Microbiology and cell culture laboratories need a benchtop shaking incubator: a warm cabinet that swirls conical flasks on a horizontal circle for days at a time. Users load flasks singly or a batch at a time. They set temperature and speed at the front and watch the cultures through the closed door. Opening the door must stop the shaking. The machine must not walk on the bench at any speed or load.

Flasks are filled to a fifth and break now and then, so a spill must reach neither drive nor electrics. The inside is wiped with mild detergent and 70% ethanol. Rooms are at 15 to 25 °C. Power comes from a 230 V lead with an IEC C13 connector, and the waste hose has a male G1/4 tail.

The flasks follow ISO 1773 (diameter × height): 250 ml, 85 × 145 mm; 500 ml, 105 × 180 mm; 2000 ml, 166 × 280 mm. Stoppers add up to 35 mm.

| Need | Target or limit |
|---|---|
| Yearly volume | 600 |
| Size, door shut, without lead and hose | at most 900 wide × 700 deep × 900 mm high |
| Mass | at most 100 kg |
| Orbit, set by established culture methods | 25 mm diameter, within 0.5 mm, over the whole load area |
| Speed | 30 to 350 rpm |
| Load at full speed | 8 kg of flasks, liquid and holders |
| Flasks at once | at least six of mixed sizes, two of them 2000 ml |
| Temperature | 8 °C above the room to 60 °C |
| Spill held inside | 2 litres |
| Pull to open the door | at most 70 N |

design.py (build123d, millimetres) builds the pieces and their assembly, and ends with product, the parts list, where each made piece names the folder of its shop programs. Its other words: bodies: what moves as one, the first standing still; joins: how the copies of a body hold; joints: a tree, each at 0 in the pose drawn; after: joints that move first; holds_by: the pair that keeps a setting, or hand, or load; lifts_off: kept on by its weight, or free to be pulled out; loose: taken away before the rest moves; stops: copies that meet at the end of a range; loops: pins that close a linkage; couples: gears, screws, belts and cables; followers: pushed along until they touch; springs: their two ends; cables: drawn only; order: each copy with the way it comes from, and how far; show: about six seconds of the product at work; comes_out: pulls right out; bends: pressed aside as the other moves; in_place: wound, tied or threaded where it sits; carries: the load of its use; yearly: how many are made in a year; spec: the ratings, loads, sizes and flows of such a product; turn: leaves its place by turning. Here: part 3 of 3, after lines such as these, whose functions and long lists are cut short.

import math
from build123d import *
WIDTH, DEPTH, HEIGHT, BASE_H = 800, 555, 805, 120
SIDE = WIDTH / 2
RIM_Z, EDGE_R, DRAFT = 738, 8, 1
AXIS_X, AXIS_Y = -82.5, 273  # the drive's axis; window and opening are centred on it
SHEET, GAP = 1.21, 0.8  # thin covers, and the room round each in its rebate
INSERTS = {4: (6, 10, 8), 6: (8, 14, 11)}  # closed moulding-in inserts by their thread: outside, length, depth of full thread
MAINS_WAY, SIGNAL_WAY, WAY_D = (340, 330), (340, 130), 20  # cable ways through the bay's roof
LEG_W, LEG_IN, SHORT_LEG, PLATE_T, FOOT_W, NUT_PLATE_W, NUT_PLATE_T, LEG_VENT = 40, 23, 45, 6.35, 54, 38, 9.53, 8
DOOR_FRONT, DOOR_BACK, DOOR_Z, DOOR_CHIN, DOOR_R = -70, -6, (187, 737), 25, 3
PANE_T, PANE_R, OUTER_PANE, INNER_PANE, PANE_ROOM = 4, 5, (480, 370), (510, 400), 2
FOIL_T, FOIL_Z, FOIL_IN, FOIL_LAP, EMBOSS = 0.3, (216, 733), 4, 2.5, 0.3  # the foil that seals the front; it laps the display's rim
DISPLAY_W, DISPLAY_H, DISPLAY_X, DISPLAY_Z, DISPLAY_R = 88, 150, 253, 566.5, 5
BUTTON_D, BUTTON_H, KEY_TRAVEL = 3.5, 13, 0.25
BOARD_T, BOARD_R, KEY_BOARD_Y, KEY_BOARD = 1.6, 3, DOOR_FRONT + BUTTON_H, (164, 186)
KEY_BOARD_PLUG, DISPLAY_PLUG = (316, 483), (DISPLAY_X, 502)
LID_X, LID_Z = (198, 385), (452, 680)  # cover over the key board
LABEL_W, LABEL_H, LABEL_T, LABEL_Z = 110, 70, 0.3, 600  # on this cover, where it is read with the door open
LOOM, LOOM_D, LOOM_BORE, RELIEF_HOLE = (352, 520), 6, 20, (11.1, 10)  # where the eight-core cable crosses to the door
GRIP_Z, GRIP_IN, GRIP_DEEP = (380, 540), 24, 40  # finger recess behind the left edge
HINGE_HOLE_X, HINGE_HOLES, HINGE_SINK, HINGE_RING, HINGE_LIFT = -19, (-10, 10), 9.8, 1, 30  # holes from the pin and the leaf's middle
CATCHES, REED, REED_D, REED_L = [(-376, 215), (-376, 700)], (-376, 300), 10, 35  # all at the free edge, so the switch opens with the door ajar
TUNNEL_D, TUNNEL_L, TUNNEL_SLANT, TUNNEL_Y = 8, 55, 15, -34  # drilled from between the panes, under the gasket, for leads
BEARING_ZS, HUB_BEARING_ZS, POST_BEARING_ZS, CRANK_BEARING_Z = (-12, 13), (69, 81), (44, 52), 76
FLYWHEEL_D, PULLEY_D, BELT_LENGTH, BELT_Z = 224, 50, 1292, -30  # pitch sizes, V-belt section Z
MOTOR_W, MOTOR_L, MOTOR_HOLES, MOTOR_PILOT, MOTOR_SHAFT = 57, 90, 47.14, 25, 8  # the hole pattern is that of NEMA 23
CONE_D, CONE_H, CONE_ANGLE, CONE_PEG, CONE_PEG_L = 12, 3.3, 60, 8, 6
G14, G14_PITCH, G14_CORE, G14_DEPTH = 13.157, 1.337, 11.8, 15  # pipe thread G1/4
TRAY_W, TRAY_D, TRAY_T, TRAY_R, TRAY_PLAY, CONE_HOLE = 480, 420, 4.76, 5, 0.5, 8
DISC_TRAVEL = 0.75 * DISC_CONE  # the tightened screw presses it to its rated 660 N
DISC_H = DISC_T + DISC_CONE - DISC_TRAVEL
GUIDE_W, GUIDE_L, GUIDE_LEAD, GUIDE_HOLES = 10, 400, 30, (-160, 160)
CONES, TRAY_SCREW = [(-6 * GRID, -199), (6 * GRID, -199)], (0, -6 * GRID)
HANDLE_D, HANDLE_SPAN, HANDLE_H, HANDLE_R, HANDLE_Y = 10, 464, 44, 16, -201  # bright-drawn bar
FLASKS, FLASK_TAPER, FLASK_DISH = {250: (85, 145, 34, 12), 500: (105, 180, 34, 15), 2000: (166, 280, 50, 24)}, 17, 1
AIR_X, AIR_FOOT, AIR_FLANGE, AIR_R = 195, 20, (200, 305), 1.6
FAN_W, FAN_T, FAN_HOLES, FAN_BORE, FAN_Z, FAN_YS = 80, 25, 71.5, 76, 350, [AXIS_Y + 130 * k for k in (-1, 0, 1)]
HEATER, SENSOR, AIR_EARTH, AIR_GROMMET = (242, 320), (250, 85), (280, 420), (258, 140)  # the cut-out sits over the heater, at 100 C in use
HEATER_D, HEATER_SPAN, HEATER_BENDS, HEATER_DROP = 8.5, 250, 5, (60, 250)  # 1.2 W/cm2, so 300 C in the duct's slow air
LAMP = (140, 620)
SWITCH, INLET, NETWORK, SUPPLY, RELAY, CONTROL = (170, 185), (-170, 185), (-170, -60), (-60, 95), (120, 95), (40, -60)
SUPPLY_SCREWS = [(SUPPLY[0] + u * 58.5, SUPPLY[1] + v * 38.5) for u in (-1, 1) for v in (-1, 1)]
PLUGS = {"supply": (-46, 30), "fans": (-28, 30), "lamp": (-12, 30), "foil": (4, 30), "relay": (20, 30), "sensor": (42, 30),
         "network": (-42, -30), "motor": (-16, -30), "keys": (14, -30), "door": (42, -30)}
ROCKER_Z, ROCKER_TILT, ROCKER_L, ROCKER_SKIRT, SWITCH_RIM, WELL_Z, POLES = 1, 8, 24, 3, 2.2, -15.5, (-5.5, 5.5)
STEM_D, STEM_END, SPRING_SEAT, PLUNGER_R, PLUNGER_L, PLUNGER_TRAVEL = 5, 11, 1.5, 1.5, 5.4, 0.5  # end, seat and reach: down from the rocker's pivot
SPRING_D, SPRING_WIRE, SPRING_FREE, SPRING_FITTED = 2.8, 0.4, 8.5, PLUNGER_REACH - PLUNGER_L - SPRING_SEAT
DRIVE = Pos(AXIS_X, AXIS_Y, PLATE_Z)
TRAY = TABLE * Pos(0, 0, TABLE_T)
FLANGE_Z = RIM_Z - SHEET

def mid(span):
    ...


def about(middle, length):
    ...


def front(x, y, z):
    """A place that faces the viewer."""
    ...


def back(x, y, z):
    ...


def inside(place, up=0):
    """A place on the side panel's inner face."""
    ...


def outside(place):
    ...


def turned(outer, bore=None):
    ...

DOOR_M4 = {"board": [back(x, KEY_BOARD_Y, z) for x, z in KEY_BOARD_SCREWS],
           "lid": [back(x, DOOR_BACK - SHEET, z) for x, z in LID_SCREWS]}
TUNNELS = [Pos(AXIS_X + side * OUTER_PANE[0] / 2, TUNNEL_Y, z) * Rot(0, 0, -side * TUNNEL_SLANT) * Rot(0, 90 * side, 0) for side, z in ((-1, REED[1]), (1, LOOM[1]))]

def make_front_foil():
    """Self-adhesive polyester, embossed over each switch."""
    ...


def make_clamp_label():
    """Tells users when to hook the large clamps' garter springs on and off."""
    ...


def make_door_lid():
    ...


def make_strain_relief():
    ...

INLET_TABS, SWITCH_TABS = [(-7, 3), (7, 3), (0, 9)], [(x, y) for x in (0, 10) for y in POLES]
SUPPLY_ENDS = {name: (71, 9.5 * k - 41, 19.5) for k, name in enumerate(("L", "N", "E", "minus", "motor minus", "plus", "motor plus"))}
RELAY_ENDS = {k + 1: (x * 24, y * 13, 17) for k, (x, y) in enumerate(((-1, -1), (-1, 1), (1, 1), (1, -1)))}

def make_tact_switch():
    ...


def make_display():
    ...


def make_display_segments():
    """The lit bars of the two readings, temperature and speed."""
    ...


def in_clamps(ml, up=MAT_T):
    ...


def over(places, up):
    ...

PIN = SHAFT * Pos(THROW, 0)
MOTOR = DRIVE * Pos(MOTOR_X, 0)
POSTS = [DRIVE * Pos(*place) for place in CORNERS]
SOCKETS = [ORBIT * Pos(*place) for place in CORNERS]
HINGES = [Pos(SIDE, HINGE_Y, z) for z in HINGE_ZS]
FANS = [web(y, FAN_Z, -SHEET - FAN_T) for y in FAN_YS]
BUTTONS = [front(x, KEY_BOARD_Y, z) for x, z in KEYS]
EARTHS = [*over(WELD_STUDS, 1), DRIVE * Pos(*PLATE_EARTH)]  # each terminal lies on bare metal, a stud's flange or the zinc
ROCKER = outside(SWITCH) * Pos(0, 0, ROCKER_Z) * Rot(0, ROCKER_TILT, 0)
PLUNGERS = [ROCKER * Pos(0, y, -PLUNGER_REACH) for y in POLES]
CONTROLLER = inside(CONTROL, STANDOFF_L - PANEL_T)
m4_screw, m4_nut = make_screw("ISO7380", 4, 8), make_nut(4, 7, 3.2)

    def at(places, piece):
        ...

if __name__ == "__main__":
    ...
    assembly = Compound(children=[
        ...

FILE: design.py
        front(DISPLAY_X, KEY_BOARD_Y, DISPLAY_Z) * make_display(),  # Display-1
        front(DISPLAY_X, DOOR_FRONT, DISPLAY_Z) * make_display_segments(),  # Display LED segments-1
        *at(BUTTONS, make_tact_switch()),  # Key switch
        *at(BUTTONS, turned([(BUTTON_D / 2, 1 + KEY_TRAVEL), (BUTTON_D / 2, BUTTON_H)])),  # Key button
        front(0, DOOR_FRONT, 0) * make_front_foil(),  # Front foil-1
        front(mid(LID_X), DOOR_BACK, mid(LID_Z)) * make_door_lid(),  # Key board cover-1
        back(mid(LID_X), DOOR_BACK, LABEL_Z) * make_clamp_label(),  # Clamp label-1
        back(LOOM[0], DOOR_BACK, LOOM[1]) * make_strain_relief(),  # Strain relief-1
        *at(over(DOOR_M4["lid"], SHEET), m4_screw),  # Cover screw
    ])


# The product

def n(name, *numbers):
    """Copies of a piece: n("Leg", 3) is all three, n("Leg", 2, 3) the second to the third."""
    first, last = numbers if len(numbers) == 2 else (1, *numbers)
    return [f"{name}-{k}" for k in range(first, last + 1)]


def made(folder, material, finish, **more):
    return {"folder": folder, "material": material, "finish": finish, **more}


def unit(name, material, finish, grams, **more):
    return {"bought": name, "material": material, "finish": finish, "grams": grams, **more}


def stainless(name):
    return {"bought": name, "material": "stainless steel 304", "finish": "stainless steel"}


def thread(d, pitch, start, end, x=0, y=0, male=True):
    return {"male": male, "d": d, "pitch": pitch, "from": [x, y, start], "to": [x, y, end]}


def insert(d, pitch, grams):
    outside, long, deep = INSERTS[d]
    return unit(f"closed moulding-in insert M{d}, {outside} x {long}", "brass", "brass", grams, threads=[thread(d, pitch, -deep, 0, male=False)])


def bearing(name, number, inner, outer):
    return {f"{name} {part} ring": unit(f"sealed ball bearing {number}-2RS C3, stainless", "stainless steel 420", "stainless steel", grams)
            for part, grams in (("inner", inner), ("outer", outer))}


def point(place, *local):
    return [round(v, 2) for v in (place * Pos(*local or (0, 0))).position]


def put(copies, way, travel=40):
    return {"put": copies if isinstance(copies, list) else [copies], "from": way, "travel": travel}


def join(kind, copies, *others):
    """Each copy to the one other piece, or pair by pair."""
    return [[a, b, kind] for a, b in zip(copies, others * len(copies) if len(others) == 1 else others)]


def act(name, joint, grip, at, by, *curve, hold="Housing-1", source="worked"):
    """What a hand does: the curve is joint value against N, or N mm for what turns about its own axis."""
    return {"act": name, "joint": joint, "from": curve[0][0], "to": curve[-1][0], "grip": grip, "at": at, "hold": hold, "by": by, "curve": curve, "source": source}


def lead(colour, d, *stations):
    """A wire through its stations; those in front of the housing's face are on the door."""
    spots = [Vector(p) for p in stations]
    ways = [(b - a).normalized() for a, b in zip([spots[0], *spots], [*spots[1:], spots[-1]])]
    return {"d": d, "finish": f"{colour} plastic", "through": [["door" if p.Y < 0 else "frame", list(p), [round(v, 3) for v in way]] for p, way in zip(spots, ways)]}


def pair(*stations):
    """A red and a black low-voltage lead, side by side."""
    return [lead(colour, 1.4, *[Vector(p) + Vector(0, off, 0) for p in stations]) for colour, off in (("red", -1.25), ("black", 1.25))]


def tail(place, local, out):
    """A terminal, and the point to which its wire stands off it."""
    return [point(place, *local), point(place, local[0], local[1], local[2] + out)]


def supply(name):
    return tail(inside(SUPPLY), SUPPLY_ENDS[name], 32)


def relay(k):
    return tail(inside(RELAY), RELAY_ENDS[k], 30)


def inlet(k):
    return tail(outside(INLET), (*INLET_TABS[k], -33), -22)


def switch(k):
    return tail(outside(SWITCH), (*SWITCH_TABS[k], -26), -25)


def earth(k):
    return [point(EARTHS[k], 17, 0, 2), point(EARTHS[k], 32, 0, 22)]


def plug(name):
    return tail(CONTROLLER, (*PLUGS[name], BOARD_T), 45)


def way_up(place, off=0):
    return [(place[0] + off, place[1], z) for z in (685, RIM_Z + 10)]


def heater_tab(side):
    y = HEATER[1] + side * HEATER_SPAN / 2
    return [(HEATER[0] + 25, y, RIM_Z + 40), (HEATER[0], y, FLANGE_Z - SHEET + 36)]


def cut_out_tab(side):
    return [(HEATER[0] + 12, HEATER[1] + 5 * side, RIM_Z + 36), (HEATER[0], HEATER[1] + 5 * side, RIM_Z + 20)]


DUCT = [*way_up(SIGNAL_WAY), (295, SIGNAL_WAY[1], RIM_Z + 32), (*AIR_GROMMET, RIM_Z + 10), (*AIR_GROMMET, RIM_Z - 30)]
SLACK = [(LOOM[0] - 15, 150, LOOM[1] - 230), (LOOM[0] - 15, 115, LOOM[1] - 60)]  # the open door draws 100 out of this loop
CROSSING = [*SLACK, *[(LOOM[0], y, LOOM[1]) for y in (95, 3, DOOR_BACK - 12)]]
TO_WINDOW = [*CROSSING, (300, -30, LOOM[1]), *[point(TUNNELS[1], 0, 0, along) for along in (TUNNEL_L, 0)]]
WINDOW_EDGE = [(AXIS_X + x, TUNNEL_Y, z) for x, z in ((230, LOOM[1] - 20), (230, REED[1] + 20), (210, REED[1]), (-210, REED[1]))]
MOTOR_END = [point(MOTOR, 0, 0, MOTOR_L + 30), point(MOTOR, 0, 0, MOTOR_L)]
CABLES = [  # silicone insulated in the duct and above it
    lead("brown", 2.4, *inlet(0), *switch(0)[::-1]), lead("blue", 2.4, *inlet(1), *switch(1)[::-1]),
    lead("brown", 2.4, *switch(2), *supply("L")[::-1]), lead("blue", 2.4, *switch(3), *supply("N")[::-1]),
    lead("brown", 2.4, *supply("L"), *relay(1)[::-1]),
    lead("brown", 2.4, *relay(2), *way_up(MAINS_WAY, -4), *cut_out_tab(-1)),
    lead("brown", 2.4, *cut_out_tab(1)[::-1], *heater_tab(1)),
    lead("blue", 2.4, *supply("N"), *way_up(MAINS_WAY), *heater_tab(-1)),
    lead("green", 2.4, *inlet(2), *earth(0)[::-1]), lead("green", 2.4, *earth(1), *supply("E")[::-1]),
    lead("green", 2.4, *earth(2), *way_up(MAINS_WAY, 4), *earth(3)[::-1]),
    lead("green", 2.4, *earth(2), point(inside(SUPPLY, 65)), point(EARTHS[4], 25, 0, 120), *earth(4)[::-1]),
    lead("red", 2, *supply("plus"), *plug("supply")[::-1]), lead("black", 2, *supply("minus"), *plug("supply")[::-1]),
    lead("red", 2, *supply("motor plus"), point(inside((-60, -100), 70)), *MOTOR_END), lead("black", 2, *supply("motor minus"), point(inside((-64, -100), 70)), *MOTOR_END),
    lead("red", 1.4, *plug("relay"), *relay(3)[::-1]), lead("black", 1.4, *plug("relay"), *relay(4)[::-1]),
    lead("grey", 4, *plug("motor"), *MOTOR_END),
    lead("grey", 4, *plug("network"), *tail(outside(NETWORK), (0, 0, -36), -20)[::-1]),
    lead("grey", LOOM_D, *plug("keys"), *CROSSING, (KEY_BOARD_PLUG[0], KEY_BOARD_Y + 25, KEY_BOARD_PLUG[1]), (KEY_BOARD_PLUG[0], KEY_BOARD_Y + BOARD_T, KEY_BOARD_PLUG[1])),
    *pair(*plug("door"), *TO_WINDOW, *WINDOW_EDGE, *[point(TUNNELS[0], 0, 0, along) for along in (0, TUNNEL_L - 5)], (REED[0], DOOR_BACK - REED_L, REED[1])),
    *pair(*plug("foil"), *TO_WINDOW, (AXIS_X + OUTER_PANE[0] / 2 - 5, DOOR_BACK - PANE_T - 1.5, LOOM[1])),
    lead("white", 3.5, *plug("sensor"), *way_up(SIGNAL_WAY, 5), (SENSOR[0] + 15, SENSOR[1] + 5, RIM_Z + 38), (*SENSOR, RIM_Z + 21)),  # three cores
    *pair(*plug("lamp"), *DUCT, (AIR_X + 35, *LAMP), (AIR_X + 12, *LAMP)),
    *[wire for y in FAN_YS for wire in pair(*plug("fans"), *DUCT, (AIR_GROMMET[0], AIR_GROMMET[1] + 5, FAN_Z + 80), (AIR_X + 35, y, FAN_Z + 62), (AIR_X + 22, y, FAN_Z + FAN_W / 2))],
]

WHITE, GREY, DARK = "#e6ecec paint", "#b7c4ca paint", "#2c3a44 paint"
STEEL, ALUMINIUM, STAINLESS, SHEET_304, STRIP = "mild steel S235", "aluminium 6061-T6", "stainless steel 303", "stainless steel 304", "stainless spring steel 301"
MOTOR_NAME, FAN_NAME = "brushless DC motor, flange 57 with M5 holes, built-in driver with brake input, 24 V 75 W, 0.36 N m, 2000 rpm", "axial fan 80 mm, 24 V 2.4 W, 64 m3/h"
HINGE_NAME, FOOT_NAME = "lift-off flag hinge 80 x 60 x 2.5, left, screwed, 30 kg a pair", "levelling foot M10 x 50, base 50, 350 kg"  # folded shut, a left hinge hangs at the right
SWITCH_NAME = f"rocker switch, lit green, 2-pole, 16 A 230 V, 5 N, with plungers on compression springs {SPRING_WIRE} x {SPRING_D}, free length {SPRING_FREE}, 2.6 N/mm"
TACT_NAME = "tactile switch 6 x 6 x 13, 1.6 N"
DISPLAY_NAME = "LED segment display module, amber, I2C, 5 V 1 W"
THUMB_NAME = "knurled thumb screw M6 x 16, head 24 x 15, with captive disc spring 12.5 x 0.7, 660 N"
X, Y, Z, MINUS_X, MINUS_Y, MINUS_Z = [1, 0, 0], [0, 1, 0], [0, 0, 1], [-1, 0, 0], [0, -1, 0], [0, 0, -1]
FLASK_COPIES = n("Small flask", 3) + n("Medium flask", 2) + n("Large flask", 2)
CLAMP_COPIES = n("Small clamp", 3) + n("Medium clamp", 2) + n("Large clamp", 2)
STOPPER_COPIES = n("Stopper", 5) + n("Large stopper", 2)
MAT_COPIES = n("Small mat", 3) + n("Medium mat", 2) + n("Large mat", 2)
EARTH_STACK = ("terminal", "washer", "nut")
GASKETS = n("Long gasket", 2) + n("Short gasket", 2)
TURN = 360 * FLYWHEEL_D / PULLEY_D  # of the motor, for one orbit
HOUSING_INSERTS = [*n("Large insert", 14), *n("Housing insert", 16), *n("Hinge anchor", 2)]
DOOR_INSERTS = [*n("Door insert", 9), *n("Hinge anchor", 3, 4)]
TRAY_TILT, TRAY_OUT, SEATED, UNSCREWED, WIDE_OPEN = 0.6, 470, round(DISC_TRAVEL * 360), 16.5 * 360, 100
DOOR_GRIP, TRAY_GRIP = [GRIP_IN / 2 - SIDE, DOOR_BACK - GRIP_DEEP, mid(GRIP_Z)], point(TRAY, 0, HANDLE_Y, TRAY_T + HANDLE_H)
SCREW_GRIP, FLASK_GRIP = point(TRAY, TRAY_SCREW[0] + 12, TRAY_SCREW[1], TRAY_T + DISC_H + 12.5), point(in_clamps(250)[0], FLASKS[250][2] / 2, 0, FLASKS[250][1] - 15)
HOLDS = [*n("Catch magnet", 2), "grease in the hinges", "back pressure of the hollow gasket"]  # shut, at the grip: 76 N, 1 N and -17 N
PRELOAD, FINGERS = ["Tray screw spring-1", ["Tray screw-1", "Table nut-1"], ["Tray screw spring-1", "Tray-1"]], CLAMP_COPIES[:1]
RAILS = [["Tray-1", "Table-1"], "dry friction of 0.4 at the rear edge, under half the tray's 6.2 kg"]
SNAPS = [[f"Rocker plunger-{k}", f"Contact blade-{k}"] for k in (1, 2)]

ACTS = [
    act("switch on", "rocker", "Mains rocker-1", point(outside(SWITCH), 10, 0, 4), [*n("Rocker spring", 2), *SNAPS], (16, 5.4), (9.3, 4.3), (8, 1.6), (6.7, -1.2), (0, -2.4)),
    act("door", "door", "Door-1", DOOR_GRIP, HOLDS, (0, 60), (0.03, 40), (0.1, 19), (0.3, 6), (1, 1), (WIDE_OPEN, 1)),
    act("undo tray screw", "tray screw", "Tray screw-1", SCREW_GRIP, PRELOAD, (0, 700), (SEATED, 20), (6 * 360, 10), hold="Table-1"),
    act("lift", "tray.turn", "Tray handle-1", TRAY_GRIP, ["weight"], (0, 30), (TRAY_TILT, 30), hold="Table-1"),
    act("pull the tray out", "tray.slide", "Tray handle-1", TRAY_GRIP, RAILS, (0, 16), (5, 13), (GUIDE_L, 13), hold="Table-1"),
    act("spring clamp", "flask", FLASK_COPIES[0], FLASK_GRIP, FINGERS, (0, 11), (10, 22), (19, 32), (24, 14), (30, -5), (36, 2), (60, 2), hold="Tray-1"),
    act("push the flask into its clamp", "flask", FLASK_COPIES[0], FLASK_GRIP, FINGERS, (60, -2), (36, -2), (29, 32), (23, 13), (19, -5), (0, -2), hold="Tray-1"),
    act("push the tray in", "tray.slide", "Tray handle-1", TRAY_GRIP, RAILS, (GUIDE_L, 14), (GUIDE_L - 5, 11), (0, 11), hold="Table-1"),
    act("tighten tray screw", "tray screw", "Tray screw-1", SCREW_GRIP, PRELOAD, (6 * 360, 10), (SEATED, 20), (0, 900), hold="Table-1"),
    act("shut the door", "door", "Front foil-1", [GRIP_IN - SIDE, DOOR_FRONT - FOIL_T, mid(GRIP_Z)], HOLDS, (WIDE_OPEN, 1), (1, 1), (0.3, -4), (0.1, -17), (0.03, -38), (0, -58)),
    act("key press", "key 1", "Key button-1", point(BUTTONS[0], 0, 0, BUTTON_H), ["snap dome inside the bought switch", "the embossed foil between finger and button"],
        (0, 0.9), (0.15, 2.7), (0.2, 2.1), (KEY_TRAVEL, 3.2)),
]

product = {
    "name": "Benchtop shaking incubator, 25 mm orbit",
    "yearly": 600,
    "pieces": {
        "Housing": made("housing", "foam", WHITE),
        "Top cover": made("top_cover", "foam", GREY),
        "Door": made("door", "foam", WHITE),
        "Hinge anchor": made("hinge_anchor", ALUMINIUM, "aluminium"),
        "Strike": made("strike", "stainless steel 430", "stainless steel"),
        "Top seal": made("top_seal", "foam", "grey rubber"),
        **{name: made(name.lower().replace(" ", "_"), STEEL, DARK) for name in ("Long rail", "Side rail", "Leg", "Short leg", "Foot plate")},
        "Nut plate": made("nut_plate", STEEL, DARK, threads=[thread(10, 1.5, 0, NUT_PLATE_T, male=False)]),
        "Drain socket": made("drain_socket", STAINLESS, "stainless steel", threads=[thread(G14, G14_PITCH, -G14_DEPTH, 0, male=False)]),
        "Bottom cover": made("bottom_cover", "galvanised steel DX51D", "zinc steel"),
        "Drive plate": made("drive_plate", STEEL, "zinc steel"),
        "Bearing housing": made("bearing_housing", ALUMINIUM, "aluminium"),
        "Spacer": made("spacer", "free-cutting steel 11SMnPb30", "blackened steel"),
        "Eccentric shaft": made("eccentric_shaft", "stainless steel 420", "stainless steel"),
        "Counterweight": made("counterweight", SHEET_304, "stainless steel"),
        "Flywheel": made("flywheel", "cast iron", "blackened steel"),
        "Pulley": made("pulley", "free-cutting steel 11SMnPb30", "blackened steel"),
        "Table hub": made("table_hub", ALUMINIUM, "aluminium"),
        "Corner post": made("corner_post", ALUMINIUM, "aluminium"),
        "Corner crank": made("corner_crank", STAINLESS, "stainless steel"),
        "Corner socket": made("corner_socket", ALUMINIUM, "aluminium"),
        "Corner bush": made("corner_bush", "rubber EPDM", "black rubber"),
        "Table": made("table", ALUMINIUM, "aluminium"),
        "Tray guide": made("tray_guide", ALUMINIUM, "aluminium"),
        "Locating cone": made("locating_cone", STAINLESS, "stainless steel"),
        "Tray": made("tray", ALUMINIUM, "aluminium"),
        "Tray handle": made("tray_handle", SHEET_304, "stainless steel"),
        **{f"{kind} clamp": made(f"{kind.lower()}_clamp", STRIP, "stainless steel", flexible=True) for kind in ("Small", "Medium", "Large")},
        **{f"{kind} mat": made(f"{kind.lower()}_mat", "rubber EPDM", "grey rubber") for kind in ("Small", "Medium", "Large")},
        "Air cover": made("air_cover", SHEET_304, "stainless steel"),
        "Heat shield": made("heat_shield", SHEET_304, "stainless steel"),
        "Side panel": made("side_panel", "steel DC01", WHITE),
        "Control board": made("control_board", "FR4", "green plastic"),
        "Key board": made("key_board", "FR4", "green plastic"),
        "Key board cover": made("key_board_cover", SHEET_304, "stainless steel"),
        "Front foil": made("front_foil", "PET", "#e6ecec plastic", flexible=True),
        "Glazing tape": made("glazing_tape", "foam", "grey rubber"),
        "Outer pane": made("outer_pane", "soda-lime glass", "clear"),
        "Inner pane": made("inner_pane", "soda-lime glass", "clear"),
        "Long gasket": made("long_gasket", "rubber EPDM", "grey rubber"),
        "Short gasket": made("short_gasket", "rubber EPDM", "grey rubber"),
        **{name: {"bought": part} for name, part in {
            "Foot nut": "ISO4035 M10", "Foot pad": "FOOT 40x2", "Base screw": "ISO4762 M6x12", "Plate screw": "ISO4762 M6x16", "Base washer": "ISO7089 M6", "Plate washer": "ISO7089 M6",
            "Catch magnet": "MAGNET 15x5", "Housing magnet": "MAGNET 15x5", "Main O-ring": "ORING 80x5", "Post O-ring": "ORING 36x5",
            "Bearing housing screw": "ISO4762 M5x16", "Motor screw": "ISO4017 M5x16", "Motor washer": "ISO7089 M5", "Post screw": "ISO4762 M8x20", "Flywheel screw": "ISO4762 M8x20",
            "Set screw": "ISO4026 M5x8", "Standoff": "STANDOFF M3x8"}.items()},
        **{name: stainless(part) for name, part in {
            "Top washer": "ISO7089 M6", "Top screw": "ISO4762 M6x25", "Weight screw": "ISO10642 M6x20", "Table screw": "ISO10642 M6x16",
            "Guide screw": "ISO7380 M4x16", "Handle screw": "ISO10642 M4x16", "Clamp screw": "ISO7380 M4x5", "Hinge screw": "ISO10642 M4x12", "Table nut": "CLINCH M6",
            "Fan screw": "ISO7380 M4x12", "Fan nut": "ISO10511 M4", "Relay nut": "ISO10511 M4", "Heater nut": "ISO4035 M14x1.5", "Sensor nut": "ISO4035 M8", "Lamp nut": "ISO4035 M12", "Stud": "STUD M4x12",
            **dict.fromkeys(("Bottom screw", "Air cover screw", "Panel screw", "Key board screw", "Cover screw"), "ISO7380 M4x8"),
            "Supply screw": "ISO7380 M3x4", "Control board screw": "ISO7380 M3x6", **dict.fromkeys(("Cut-out nut", "Earth nut"), "ISO4032 M4")}.items()},
        "Large insert": insert(6, 1, 3.3), "Housing insert": insert(4, 0.7, 1.4), "Door insert": insert(4, 0.7, 1.4),
        **bearing("Main", 6005, 27, 53), **bearing("Hub", 6004, 22, 47), **bearing("Corner", 6000, 5, 14),
        "Levelling stud": unit(FOOT_NAME, "zinc steel", "zinc steel", 47, threads=[thread(10, 1.5, 0, 50)]),
        "Levelling foot": unit(FOOT_NAME, "PA6", "black plastic", 11),
        "Drain plug": unit("screw plug G1/4 with sealing ring, hexagon socket 6", SHEET_304, "stainless steel", 16, threads=[thread(G14, G14_PITCH, -12, -2)]),
        "Vent bush": unit("open hole bush 16, bore 10", "silicone", "white rubber", 3),
        "Door reed switch": unit("reed switch 10 x 35, normally open, 24 V", "ABS", "white plastic", 5),
        "Main circlip": unit("bore circlip DIN 472 47 x 1.75", "spring steel", "blackened steel", 6.5),
        "Hub circlip": unit("bore circlip DIN 472 42 x 1.75, stainless", STRIP, "stainless steel", 5.5),
        "Pin circlip": unit("shaft circlip DIN 471 20 x 1.2, stainless", STRIP, "stainless steel", 1.3),
        "Shaft seal": unit("rotary shaft seal 30 x 47 x 7, type A, nbr", "rubber NBR", "black rubber", 16),
        "Parallel key": unit("parallel key DIN6885 A 6 x 6 x 14, steel C45", "steel C45", "bright steel", 3.6),
        "Flywheel washer": unit("large washer ISO7093 M8, 24 x 2", STEEL, "zinc steel", 6),
        "Belt": unit("V-belt Z, 10 x 6, inside length 1270", "rubber", "black rubber", 78, flexible=True),
        "Motor": unit(MOTOR_NAME, "aluminium", "black paint", 1070, threads=[thread(5, 0.8, 0, 10, x, y, False) for x in about(0, MOTOR_HOLES) for y in about(0, MOTOR_HOLES)]),
        "Motor shaft": unit(MOTOR_NAME, "steel C45", "bright steel", 26),
        "Tray screw": unit(THUMB_NAME, STAINLESS, "stainless steel", 29, threads=[thread(6, 1, -16, 0)]),
        "Tray screw spring": unit(THUMB_NAME, STRIP, "stainless steel", 0.5),
        "Garter spring": unit("garter spring 6 x 0.8, hooked ends, free length 260, 18 N at 450", STRIP, "stainless steel", 21, flexible=True),
        **{f"{kind} flask": unit(f"conical flask {ml} ml, ISO 1773, a fifth full", "borosilicate glass 3.3", "clear", grams, prop=True)
           for kind, ml, grams in (("Small", 250, 160), ("Medium", 500, 280), ("Large", 2000, 950))},
        "Stopper": unit("culture stopper for a 34 neck", "silicone", "#f6e9e2 plastic", 8, prop=True),
        "Large stopper": unit("culture stopper for a 50 neck", "silicone", "#f6e9e2 plastic", 25, prop=True),
        "Fan frame": unit(FAN_NAME, "PBT-GF30", "black plastic", 44),
        "Fan rotor": unit(FAN_NAME, "PBT-GF30", "dark grey plastic", 30),
        "Heater": unit("tubular heating element 230 V 500 W for air, six legs, 8.5 x 1650, M14 glands", SHEET_304, "stainless steel", 470,
                       threads=[thread(14, 1.5, 0, 15, 0, y) for y in about(0, HEATER_SPAN)]),
        "Thermal cut-out": unit("bimetal thermal cut-out 120 C, hand reset, 10 A 250 V, M4 stud", "bakelite", "black plastic", 7, threads=[thread(4, 0.7, -6, 0)]),
        "Temperature sensor": unit("Pt100 temperature probe 6 x 300, three-wire, M8", SHEET_304, "stainless steel", 45, threads=[thread(8, 1.25, -10, 0)]),
        "Heater sealing ring": unit("flat sealing ring DIN 7603 14 x 20 x 1.5, copper, for M14", "copper", "copper", 2.1),
        "Sensor sealing ring": unit("flat sealing ring DIN 7603 8 x 12 x 1, copper, for M8", "copper", "copper", 0.5),
        "Panel earth stud": unit("weld stud M4 x 12, ISO 13918 PT, steel 4.8, copper plated", STEEL, "copper plated steel", 1.1, threads=[thread(4, 0.7, 2, 12)]),
        "Heater earth stud": unit("weld stud M4 x 12, ISO 13918 PT, stainless A2", SHEET_304, "stainless steel", 1.1, threads=[thread(4, 0.7, 2, 12)]),
        "LED lamp": unit("sealed LED lamp 24 V 2 W, warm white, M12 bush", "PC", "#ffd9a0 plastic", 25, threads=[thread(12, 1.75, -12, 0)]),
        "Grommet": unit("rubber grommet 16 x 12", "rubber EPDM", "black rubber", 1.4, flexible=True),
        "Strain relief": unit("strain relief bushing, hole 11.1 x 10, round cord 6", "PA6", "black plastic", 1.2),
        "Clamp label": unit("self-adhesive polyester label 110 x 70 x 0.3, printed: 2000 ml flasks - hook the spring on once the flask is in, never shake without it, take it off before the flask comes out",
                            "PET", "white plastic", 3),
        "Earth washer": unit("toothed lock washer DIN 6797 A M4", SHEET_304, "stainless steel", 0.14),
        "Earth terminal": unit("crimp ring terminal M4", "copper", "tin", 1),
        "Heater relay": unit("solid state relay 10 A 230 V, control 3 to 32 V DC", "PBT-GF30 V0", "white plastic", 105),
        "Power supply": unit("enclosed power supply 230 V to 24 V 150 W", "aluminium", "aluminium", 480,
                             threads=[thread(3, 0.5, 0, 3, u - SUPPLY[0], v - SUPPLY[1], False) for u, v in SUPPLY_SCREWS]),
        "Mains inlet": unit("IEC appliance inlet C14 with two fuses 6.3 A slow, snap-in", "PA6", "black plastic", 20),
        "Mains switch": unit(SWITCH_NAME, "PA6", "black plastic", 12),
        "Mains rocker": unit(SWITCH_NAME, "PC", "green plastic", 4),
        "Rocker spring": unit(SWITCH_NAME, "spring steel", "bright steel", 0.07),
        "Rocker plunger": unit(SWITCH_NAME, "PA6", "white plastic", 0.04),
        "Contact blade": unit(SWITCH_NAME, "copper", "silver", 0.4),
        "Network socket": unit("RJ45 serial-to-Ethernet module 5 V 1 W, snap-in", "PA6", "black plastic", 18),
        "Frame leaf": unit(HINGE_NAME, SHEET_304, "stainless steel", 58),
        "Hinge ring": unit(HINGE_NAME, "brass", "brass", 0.6),
        "Door leaf": unit(HINGE_NAME, SHEET_304, "stainless steel", 42),
        "Window heating foil": unit("clear self-adhesive ITO heating film 24 V 24 W", "PET", "clear", 95),
        "Display": unit(DISPLAY_NAME, "PC", "#050505 plastic", 110),
        "Display LED segments": unit(DISPLAY_NAME, "PC", "#ffa51e plastic", 0.1),
        "Key switch": unit(TACT_NAME, "PA6", "black plastic", 0.3),
        "Key button": unit(TACT_NAME, "acetal (POM)", "black plastic", 0.15),
    },
    "bodies": {
        "frame": ["Housing-1"],
        "motor": ["Motor shaft-1", "Pulley-1", "Set screw-1"],
        "shaft": ["Eccentric shaft-1", "Counterweight-1", *n("Weight screw", 2), "Parallel key-1", "Flywheel-1", "Flywheel washer-1", "Flywheel screw-1", "Spacer-1",
                  *n("Main inner ring", 2), *n("Hub inner ring", 2), "Pin circlip-1"],
        "table": ["Table-1", "Table hub-1", *n("Hub outer ring", 2), "Hub circlip-1", *n("Table screw", 4), *n("Corner socket", 4), *n("Corner bush", 4),
                  *n("Corner outer ring", 9, 12), *n("Tray guide", 3), *n("Guide screw", 6), *n("Locating cone", 2), "Table nut-1"],
        **{f"crank {k}": [f"Corner crank-{k}", *n("Corner inner ring", 2 * k - 1, 2 * k), f"Corner inner ring-{8 + k}"] for k in range(1, 5)},
        "tray": ["Tray-1", "Tray handle-1", *n("Handle screw", 2), *CLAMP_COPIES, *MAT_COPIES, *n("Garter spring", 2), *n("Clamp screw", 28), *FLASK_COPIES[1:], *STOPPER_COPIES[1:]],
        "tray screw": ["Tray screw-1", "Tray screw spring-1"],
        "flask": [FLASK_COPIES[0], STOPPER_COPIES[0]],
        "door": ["Door-1", *DOOR_INSERTS, *n("Door leaf", 2), *n("Hinge screw", 5, 8), *n("Catch magnet", 2), "Door reed switch-1", "Outer pane-1", "Inner pane-1", "Window heating foil-1",
                 "Glazing tape-1", "Front foil-1", *GASKETS, "Key board-1", *n("Key board screw", 5), "Display-1", "Display LED segments-1", *n("Key switch", 11), "Key board cover-1", *n("Cover screw", 4), "Strain relief-1", "Clamp label-1"],
        **{f"key {k}": [button] for k, button in enumerate(n("Key button", 11), 1)},
        **{f"fan {k}": [f"Fan rotor-{k}"] for k in (1, 2, 3)},
        "rocker": ["Mains rocker-1", *n("Rocker spring", 2)],
        **{f"plunger {k}": [f"Rocker plunger-{k}"] for k in (1, 2)},
    },
    "joins": [
        # the base is MIG welded
        *[[a, b, "weld"] for a in n("Long rail", 2) for b in n("Side rail", 2)],
        *join("weld", ["Short leg-1", *n("Leg", 3)], "Long rail-1", "Long rail-1", "Long rail-2", "Long rail-2"),
        *join("weld", ["Nut plate-1", *n("Foot plate", 3)], "Short leg-1", *n("Leg", 3)),
        *join("glue", n("Foot pad", 3), *n("Foot plate", 3)),
        *[["Housing-1", copy, "overmould"] for copy in HOUSING_INSERTS], *join("press", n("Vent bush", 2), "Housing-1"),
        *join("glue", ["Drain socket-1", "Housing magnet-1", *n("Strike", 2)], "Housing-1"),
        ["Top seal-1", "Top cover-1", "glue"],
        # The pressed bearings also get retaining compound, as warm aluminium bores let go. The screws of base, drive and handle
        # get threadlocker; the table's four come out for cleaning and get none. Neither is listed as a join
        # Seal, key and clinched parts are drawn at the size of their seats, without oversize or knurl
        *join("press", [*n("Main outer ring", 2), "Shaft seal-1"], "Bearing housing-1"),
        *join("press", [*n("Main inner ring", 2), *n("Hub inner ring", 2), "Parallel key-1"], "Eccentric shaft-1"),
        *join("press", n("Hub outer ring", 2), "Table hub-1"),
        *join("snap", ["Main circlip-1", "Hub circlip-1", "Pin circlip-1"], "Bearing housing-1", "Table hub-1", "Eccentric shaft-1"),
        # the corner bearings are pressed on their cranks; post and socket then slide over them, with retaining compound
        *join("glue", n("Corner outer ring", 9, 12), *n("Corner socket", 4)),
        *[pair for k in range(1, 5) for pair in join("glue", n("Corner outer ring", 2 * k - 1, 2 * k), f"Corner post-{k}")
          + join("press", [*n("Corner inner ring", 2 * k - 1, 2 * k), f"Corner inner ring-{8 + k}"], f"Corner crank-{k}")],
        *join("press", ["Table nut-1", *n("Locating cone", 2)], "Table-1"),
        *join("glue", n("Corner bush", 4), "Table-1"), *join("press", n("Corner socket", 4), *n("Corner bush", 4)),  # a light fit: the table lifts off the pegs
        *join("glue", MAT_COPIES, *CLAMP_COPIES), *join("clamp", n("Garter spring", 2), *n("Large clamp", 2)),
        *join("clamp", FLASK_COPIES[1:], *CLAMP_COPIES[1:]),  # these pull out as the first does, which alone has a joint; the large ones once their garter springs are off
        *join("press", STOPPER_COPIES, *FLASK_COPIES),
        *join("press", [*n("Stud", 2), *n("Standoff", 4)], "Side panel-1"), ["Stud-3", "Drive plate-1", "press"],
        *join("weld", n("Panel earth stud", 3), "Side panel-1"), ["Heater earth stud-1", "Air cover-1", "weld"],
        *join("snap", ["Mains inlet-1", "Mains switch-1", "Network socket-1"], "Side panel-1"),
        *join("snap", ["Grommet-1", "Strain relief-1"], "Air cover-1", "Key board cover-1"),
        *[["Door-1", copy, "overmould"] for copy in DOOR_INSERTS],
        *join("glue", [*n("Catch magnet", 2), "Door reed switch-1", "Outer pane-1", "Glazing tape-1", "Front foil-1", *GASKETS], "Door-1"),
        *join("glue", ["Window heating foil-1", "Glazing tape-1"], "Inner pane-1"), ["Front foil-1", "Display-1", "glue"], ["Clamp label-1", "Key board cover-1", "glue"],
        *join("solder", ["Display-1", *n("Key switch", 11)], "Key board-1"),
        ["Display LED segments-1", "Display-1", "glue"],  # potted inside the bought display
    ],
    "joints": [
        {"name": "motor", "type": "hinge", "on": "frame", "moves": "motor", "at": point(MOTOR), "axis": MINUS_Z},
        {"name": "shaft", "type": "hinge", "on": "frame", "moves": "shaft", "at": point(DRIVE), "axis": MINUS_Z},
        {"name": "table", "type": "hinge", "on": "shaft", "moves": "table", "at": point(PIN, 0, 0, HUB_BEARING_ZS[1]), "axis": Z},
        *[{"name": f"crank {k}", "type": "hinge", "on": "frame", "moves": f"crank {k}", "at": point(post, 0, 0, POST_BEARING_ZS[1]), "axis": MINUS_Z} for k, post in enumerate(POSTS, 1)],
        {"name": "door", "type": "hinge", "on": "frame", "moves": "door", "at": point(HINGES[0]), "axis": Z, "range": [0, 180], "holds_by": "hand", "lifts_off": True},
        {"name": "tray screw", "type": "screw", "on": "table", "moves": "tray screw", "at": point(TRAY, *TRAY_SCREW), "axis": Z, "pitch": 1, "range": [0, UNSCREWED],
         "comes_out": True, "after": {"door": WIDE_OPEN}},
        # the tray only lies between its rails, and at the end of the slide it is carried away
        {"name": "tray", "type": "turn-slide", "on": "table", "moves": "tray", "at": point(TRAY, 0, TRAY_D / 2), "axis": [0, -1, math.tan(math.radians(TRAY_TILT))], "about": MINUS_X,
         "range": {"turn": [0, TRAY_TILT], "slide": [0, GUIDE_L]}, "lifts_off": True, "after": {"door": WIDE_OPEN, "tray screw": UNSCREWED, "tray.turn": TRAY_TILT}},
        {"name": "flask", "type": "slide", "on": "tray", "moves": "flask", "at": point(in_clamps(250)[0]), "axis": Z, "range": [0, 60], "loose": True, "after": {"door": WIDE_OPEN}},
        *[{"name": f"key {k}", "type": "slide", "on": "door", "moves": f"key {k}", "at": point(place, 0, 0, BUTTON_H), "axis": Y, "range": [0, KEY_TRAVEL]} for k, place in enumerate(BUTTONS, 1)],
        *[{"name": f"fan {k}", "type": "hinge", "on": "frame", "moves": f"fan {k}", "at": point(place), "axis": X} for k, place in enumerate(FANS, 1)],
        {"name": "rocker", "type": "hinge", "on": "frame", "moves": "rocker", "at": point(ROCKER), "axis": MINUS_Z, "range": [0, 2 * ROCKER_TILT], "holds_by": SNAPS[0]},
        *[{"name": f"plunger {k}", "type": "slide", "on": "rocker", "moves": f"plunger {k}", "at": point(place), "axis": [round(v, 4) for v in place.z_axis.direction], "range": [0, PLUNGER_TRAVEL]}
          for k, place in enumerate(PLUNGERS, 1)],
    ],
    "followers": [{"joint": f"plunger {k}", "between": snap, "toward": -1} for k, snap in enumerate(SNAPS, 1)],
    "springs": [{"copy": f"Rocker spring-{k}", "from": ["rocker", point(place, 0, 0, SPRING_FITTED)], "to": [f"plunger {k}", point(place)]}
                for k, place in enumerate(over(PLUNGERS, PLUNGER_L), 1)],
    "stops": [{"joint": "door", "at": 0, "between": ["Door-1", "Housing-1"]}, {"joint": "door", "at": 180, "between": ["Door-1", "Housing-1"]},
              {"joint": "tray screw", "at": 0, "between": ["Tray screw spring-1", "Tray-1"]},
              *[{"joint": "rocker", "at": end, "between": ["Mains rocker-1", "Mains switch-1"]} for end in (0, 2 * ROCKER_TILT)]],
    "loops": [{"between": ["table", f"crank {k}"], "at": point(place, 0, 0, CRANK_BEARING_Z + 4), "axis": Z} for k, place in enumerate(SOCKETS, 1)],
    "couples": [{"follows": "shaft", "drive": "motor", "between": ["Flywheel-1", "Pulley-1"], "belt": "Belt-1"}],
    "bends": [[clamp, flask] for clamp, flask in zip(CLAMP_COPIES, FLASK_COPIES)] + [[gasket, "Housing-1"] for gasket in GASKETS]
             + [[f"Garter spring-{k}", f"Large clamp-{k}"] for k in (1, 2)],
    "cables": CABLES,
    "order": [
        {"group": "base", "steps": [
            {"put": ["Long rail-1"]}, put("Side rail-1", MINUS_X), put("Side rail-2", X), put("Long rail-2", Y), put(["Short leg-1", *n("Leg", 3)], MINUS_Z),
            put(["Nut plate-1", *n("Foot plate", 3)], MINUS_Z), put(["Foot nut-1", *n("Foot pad", 3)], MINUS_Z), put(["Levelling stud-1", "Levelling foot-1"], MINUS_Z, 60)]},
        {"group": "spindle", "steps": [
            {"put": ["Bearing housing-1"]}, put(["Main inner ring-1", "Main outer ring-1"], Z, 60), put("Spacer-1", Z), put(["Main inner ring-2", "Main outer ring-2"], Z),
            put("Main circlip-1", Z), put("Shaft seal-1", Z), put("Eccentric shaft-1", Z, 80), {"put": ["Parallel key-1"], "path": [[0, -4, 0], [0, 0, -30]]},
            put("Counterweight-1", Z, 60), put(n("Weight screw", 2), Z, 70),
            {"group": "hub", "steps": [{"put": ["Table hub-1"]}, put(["Hub inner ring-2", "Hub outer ring-2"], MINUS_Z), put(["Hub inner ring-1", "Hub outer ring-1"], MINUS_Z),
                                       put("Hub circlip-1", MINUS_Z)]},
            put("@hub", Z), put("Pin circlip-1", Z), put("Main O-ring-1", MINUS_Z, 70)]},
        *[{"group": f"corner {k}", "steps": [
            {"put": [f"Corner crank-{k}"]}, *[put([f"Corner inner ring-{j}", f"Corner outer ring-{j}"], way) for j, way in ((2 * k, MINUS_Z), (2 * k - 1, MINUS_Z), (8 + k, Z))],
            put(f"Corner post-{k}", MINUS_Z), put(f"Corner socket-{k}", Z), put(f"Post O-ring-{k}", MINUS_Z)]} for k in range(1, 5)],
        {"group": "plate", "steps": [
            {"put": ["Drive plate-1"]}, put(["Motor-1", "Motor shaft-1"], Z, 50), put(n("Motor washer", 4), MINUS_Z), put(n("Motor screw", 4), MINUS_Z), put("Pulley-1", MINUS_Z), put("Set screw-1", X),
            put("Stud-3", MINUS_Z), *[put(f"Earth {part}-5", Z) for part in EARTH_STACK]]},
        {"group": "air", "steps": [
            {"put": ["Air cover-1"]}, put("Heater earth stud-1", Z), *[put(f"Earth {part}-4", Z) for part in EARTH_STACK], put("Grommet-1", Z),
            *[put([f"Fan frame-{k}", f"Fan rotor-{k}"], X, 130) for k in (1, 2, 3)], put(n("Fan screw", 12), MINUS_X),
            *[{"put": [f"Fan nut-{k}"], "path": [[8, 0, 0], [0, 0, 130 * (-1) ** k]]} for k in range(1, 13)],
            put("Heat shield-1", MINUS_Z, 560), put("Thermal cut-out-1", Z), put("Cut-out nut-1", MINUS_Z), put("LED lamp-1", MINUS_X), put("Lamp nut-1", X),
            put("Sensor sealing ring-1", Z), put("Temperature sensor-1", Z, 320), {"put": ["Sensor nut-1"], "path": [[0, 0, -310], [100, 0, 0]]},
            put("Heater-1", MINUS_Z, 600), put(n("Heater sealing ring", 2), Z, 50), put(n("Heater nut", 2), Z, 50)]},
        {"group": "panel", "steps": [
            {"put": ["Side panel-1"]}, put(n("Panel earth stud", 3), MINUS_X), put([*n("Stud", 2), *n("Standoff", 4)], X), *[put(n(f"Earth {part}", 3), MINUS_X) for part in EARTH_STACK],
            put(["Heater relay-1", "Power supply-1", "Control board-1"], MINUS_X), put([*n("Relay nut", 2), *n("Control board screw", 4)], MINUS_X), put(n("Supply screw", 4), X),
            put(["Mains inlet-1", "Network socket-1"], X, 50), put(["Mains switch-1", "Mains rocker-1", *n("Rocker spring", 2), *sum(SNAPS, [])], X)]},
        {"group": "table", "steps": [
            {"put": ["Table-1"]}, put(["Table nut-1", *n("Corner bush", 4)], MINUS_Z), put([*n("Tray guide", 3), *n("Locating cone", 2)], Z), put(n("Guide screw", 6), Z)]},
        {"group": "top", "steps": [{"put": ["Top cover-1"]}, put("Top seal-1", MINUS_Z)]},
        {"group": "tray", "steps": [
            {"put": ["Tray-1"]}, put(["Tray handle-1", *CLAMP_COPIES], Z), put(n("Handle screw", 2), MINUS_Z), put(n("Clamp screw", 28), Z, 130),
            put(MAT_COPIES, Z, 130), put(FLASK_COPIES, Z, 130), {"put": n("Garter spring", 2), "in_place": "wound"}, put(STOPPER_COPIES, Z, 60)]},
        {"group": "keypad", "steps": [
            {"put": ["Key board-1"]}, *[put([f"Key switch-{k}", f"Key button-{k}"], MINUS_Y) for k in range(1, 12)], put(["Display-1", "Display LED segments-1"], MINUS_Y)]},
        {"group": "door", "steps": [
            {"put": DOOR_INSERTS}, {"put": ["Door-1"], "in_place": "poured"}, put([*n("Catch magnet", 2), "Door reed switch-1", "Outer pane-1", "Glazing tape-1"], Y, 80),
            {"group": "pane", "steps": [{"put": ["Inner pane-1"]}, put("Window heating foil-1", MINUS_Y)]}, put("@pane", Y),
            put("@keypad", Y, 80), put(n("Key board screw", 5), Y, 80), put("Front foil-1", MINUS_Y),
            {"group": "cover", "steps": [{"put": ["Key board cover-1"]}, put(["Strain relief-1", "Clamp label-1"], Y)]}, put("@cover", Y), put(n("Cover screw", 4), Y),
            put(n("Long gasket", 2), Y), put(n("Short gasket", 2), Y), put(n("Door leaf", 2), Y), put(n("Hinge screw", 5, 8), Y)]},
        {"group": "cabinet", "steps": [
            {"put": HOUSING_INSERTS}, {"put": ["Housing-1"], "in_place": "poured"}, put(["Housing magnet-1", *n("Strike", 2)], MINUS_Y),
            put(["Drain socket-1", *n("Vent bush", 2)], Y), put("Drain plug-1", Y),
            put("@spindle", Z, 650), *[put(f"@corner {k}", Z, 600) for k in range(1, 5)], put("@plate", MINUS_Z, 160),
            put(n("Plate washer", 6), MINUS_Z, 80), put([*n("Plate screw", 6), *n("Bearing housing screw", 4)], MINUS_Z, 80), put("@table", Z, 520), put(n("Table screw", 4), Z, 520),
            put(n("Post screw", 4), MINUS_Z, 80), put("@base", MINUS_Z), put(n("Base washer", 4), MINUS_Z, 60), put(n("Base screw", 4), MINUS_Z, 60),
            put("Flywheel-1", MINUS_Z, 60), put("Flywheel washer-1", MINUS_Z), put("Flywheel screw-1", MINUS_Z, 60),
            {"put": ["Belt-1"], "in_place": "wound"},  # an endless belt, rolled into its grooves with the motor slid in
            put("Bottom cover-1", MINUS_Z, 130), put(n("Bottom screw", 6), MINUS_Z, 60)]},
        {"put": ["@cabinet"]}, put("@air", Z, 600), put(n("Air cover screw", 4), Z, 600), put("@panel", X, 60), put(n("Panel screw", 6), X),
        put("@top", Z, 60), put(n("Top washer", 4), Z, 70), put(n("Top screw", 4), Z, 90),
        {"put": ["@tray"], "path": [[0, 0, CONE_H + 1], [0, -TRAY_OUT, 0]]}, {"put": ["Tray screw-1", "Tray screw spring-1"], "path": [[0, 0, 17], [0, -120, 0]]},
        put(n("Frame leaf", 2), MINUS_Y), put(n("Hinge screw", 4), MINUS_Y), {"put": n("Hinge ring", 2), "path": [[0, 0, HINGE_LIFT + 2], [0, -20, 0]]},
        {"put": ["@door"], "path": [[0, 0, HINGE_LIFT + 2], [0, -60, 0]]},
    ],
    "show": [{"move": {"door": WIDE_OPEN}, "seconds": 1.2}, {"move": {"door": 0}, "seconds": 1.2}, {"light": True, "seconds": 0.4},
             {"move": {"motor": 5 * TURN, "fan 1": 3600, "fan 2": 3600, "fan 3": 3600}, "seconds": 3.5, "steady": True}],
    "carries": [{"on": ["Tray-1"], "newtons": 120}],
    "spec": {
        "size": [WIDTH, DEPTH - DOOR_FRONT, HEIGHT], "volts": 230, "watts": 750, "rpm": 400, "range_c": [15, 65], "meets": ["water", "ethanol"],
        "wetted": ["Tray-1", "Table-1", "Housing-1", "Bearing housing-1", *n("Corner post", 4), "Drain socket-1"],  # by spills
        "mates": [["Drain socket-1", "G1/4"]], "hot": {"Heater-1": 300, "Window heating foil-1": 70}, "grams": 82000,
        "loads": [{"on": "Tray-1", "newtons": 263, "way": X}],  # 12 kg on the orbit at 400 rpm
        "work": [{"drive": "motor", "by": "motor", "out": "shaft", "travel": round(360 * PULLEY_D / FLYWHEEL_D), "newtons": 1000, "rated": 360}], "acts": ACTS,
    },
}
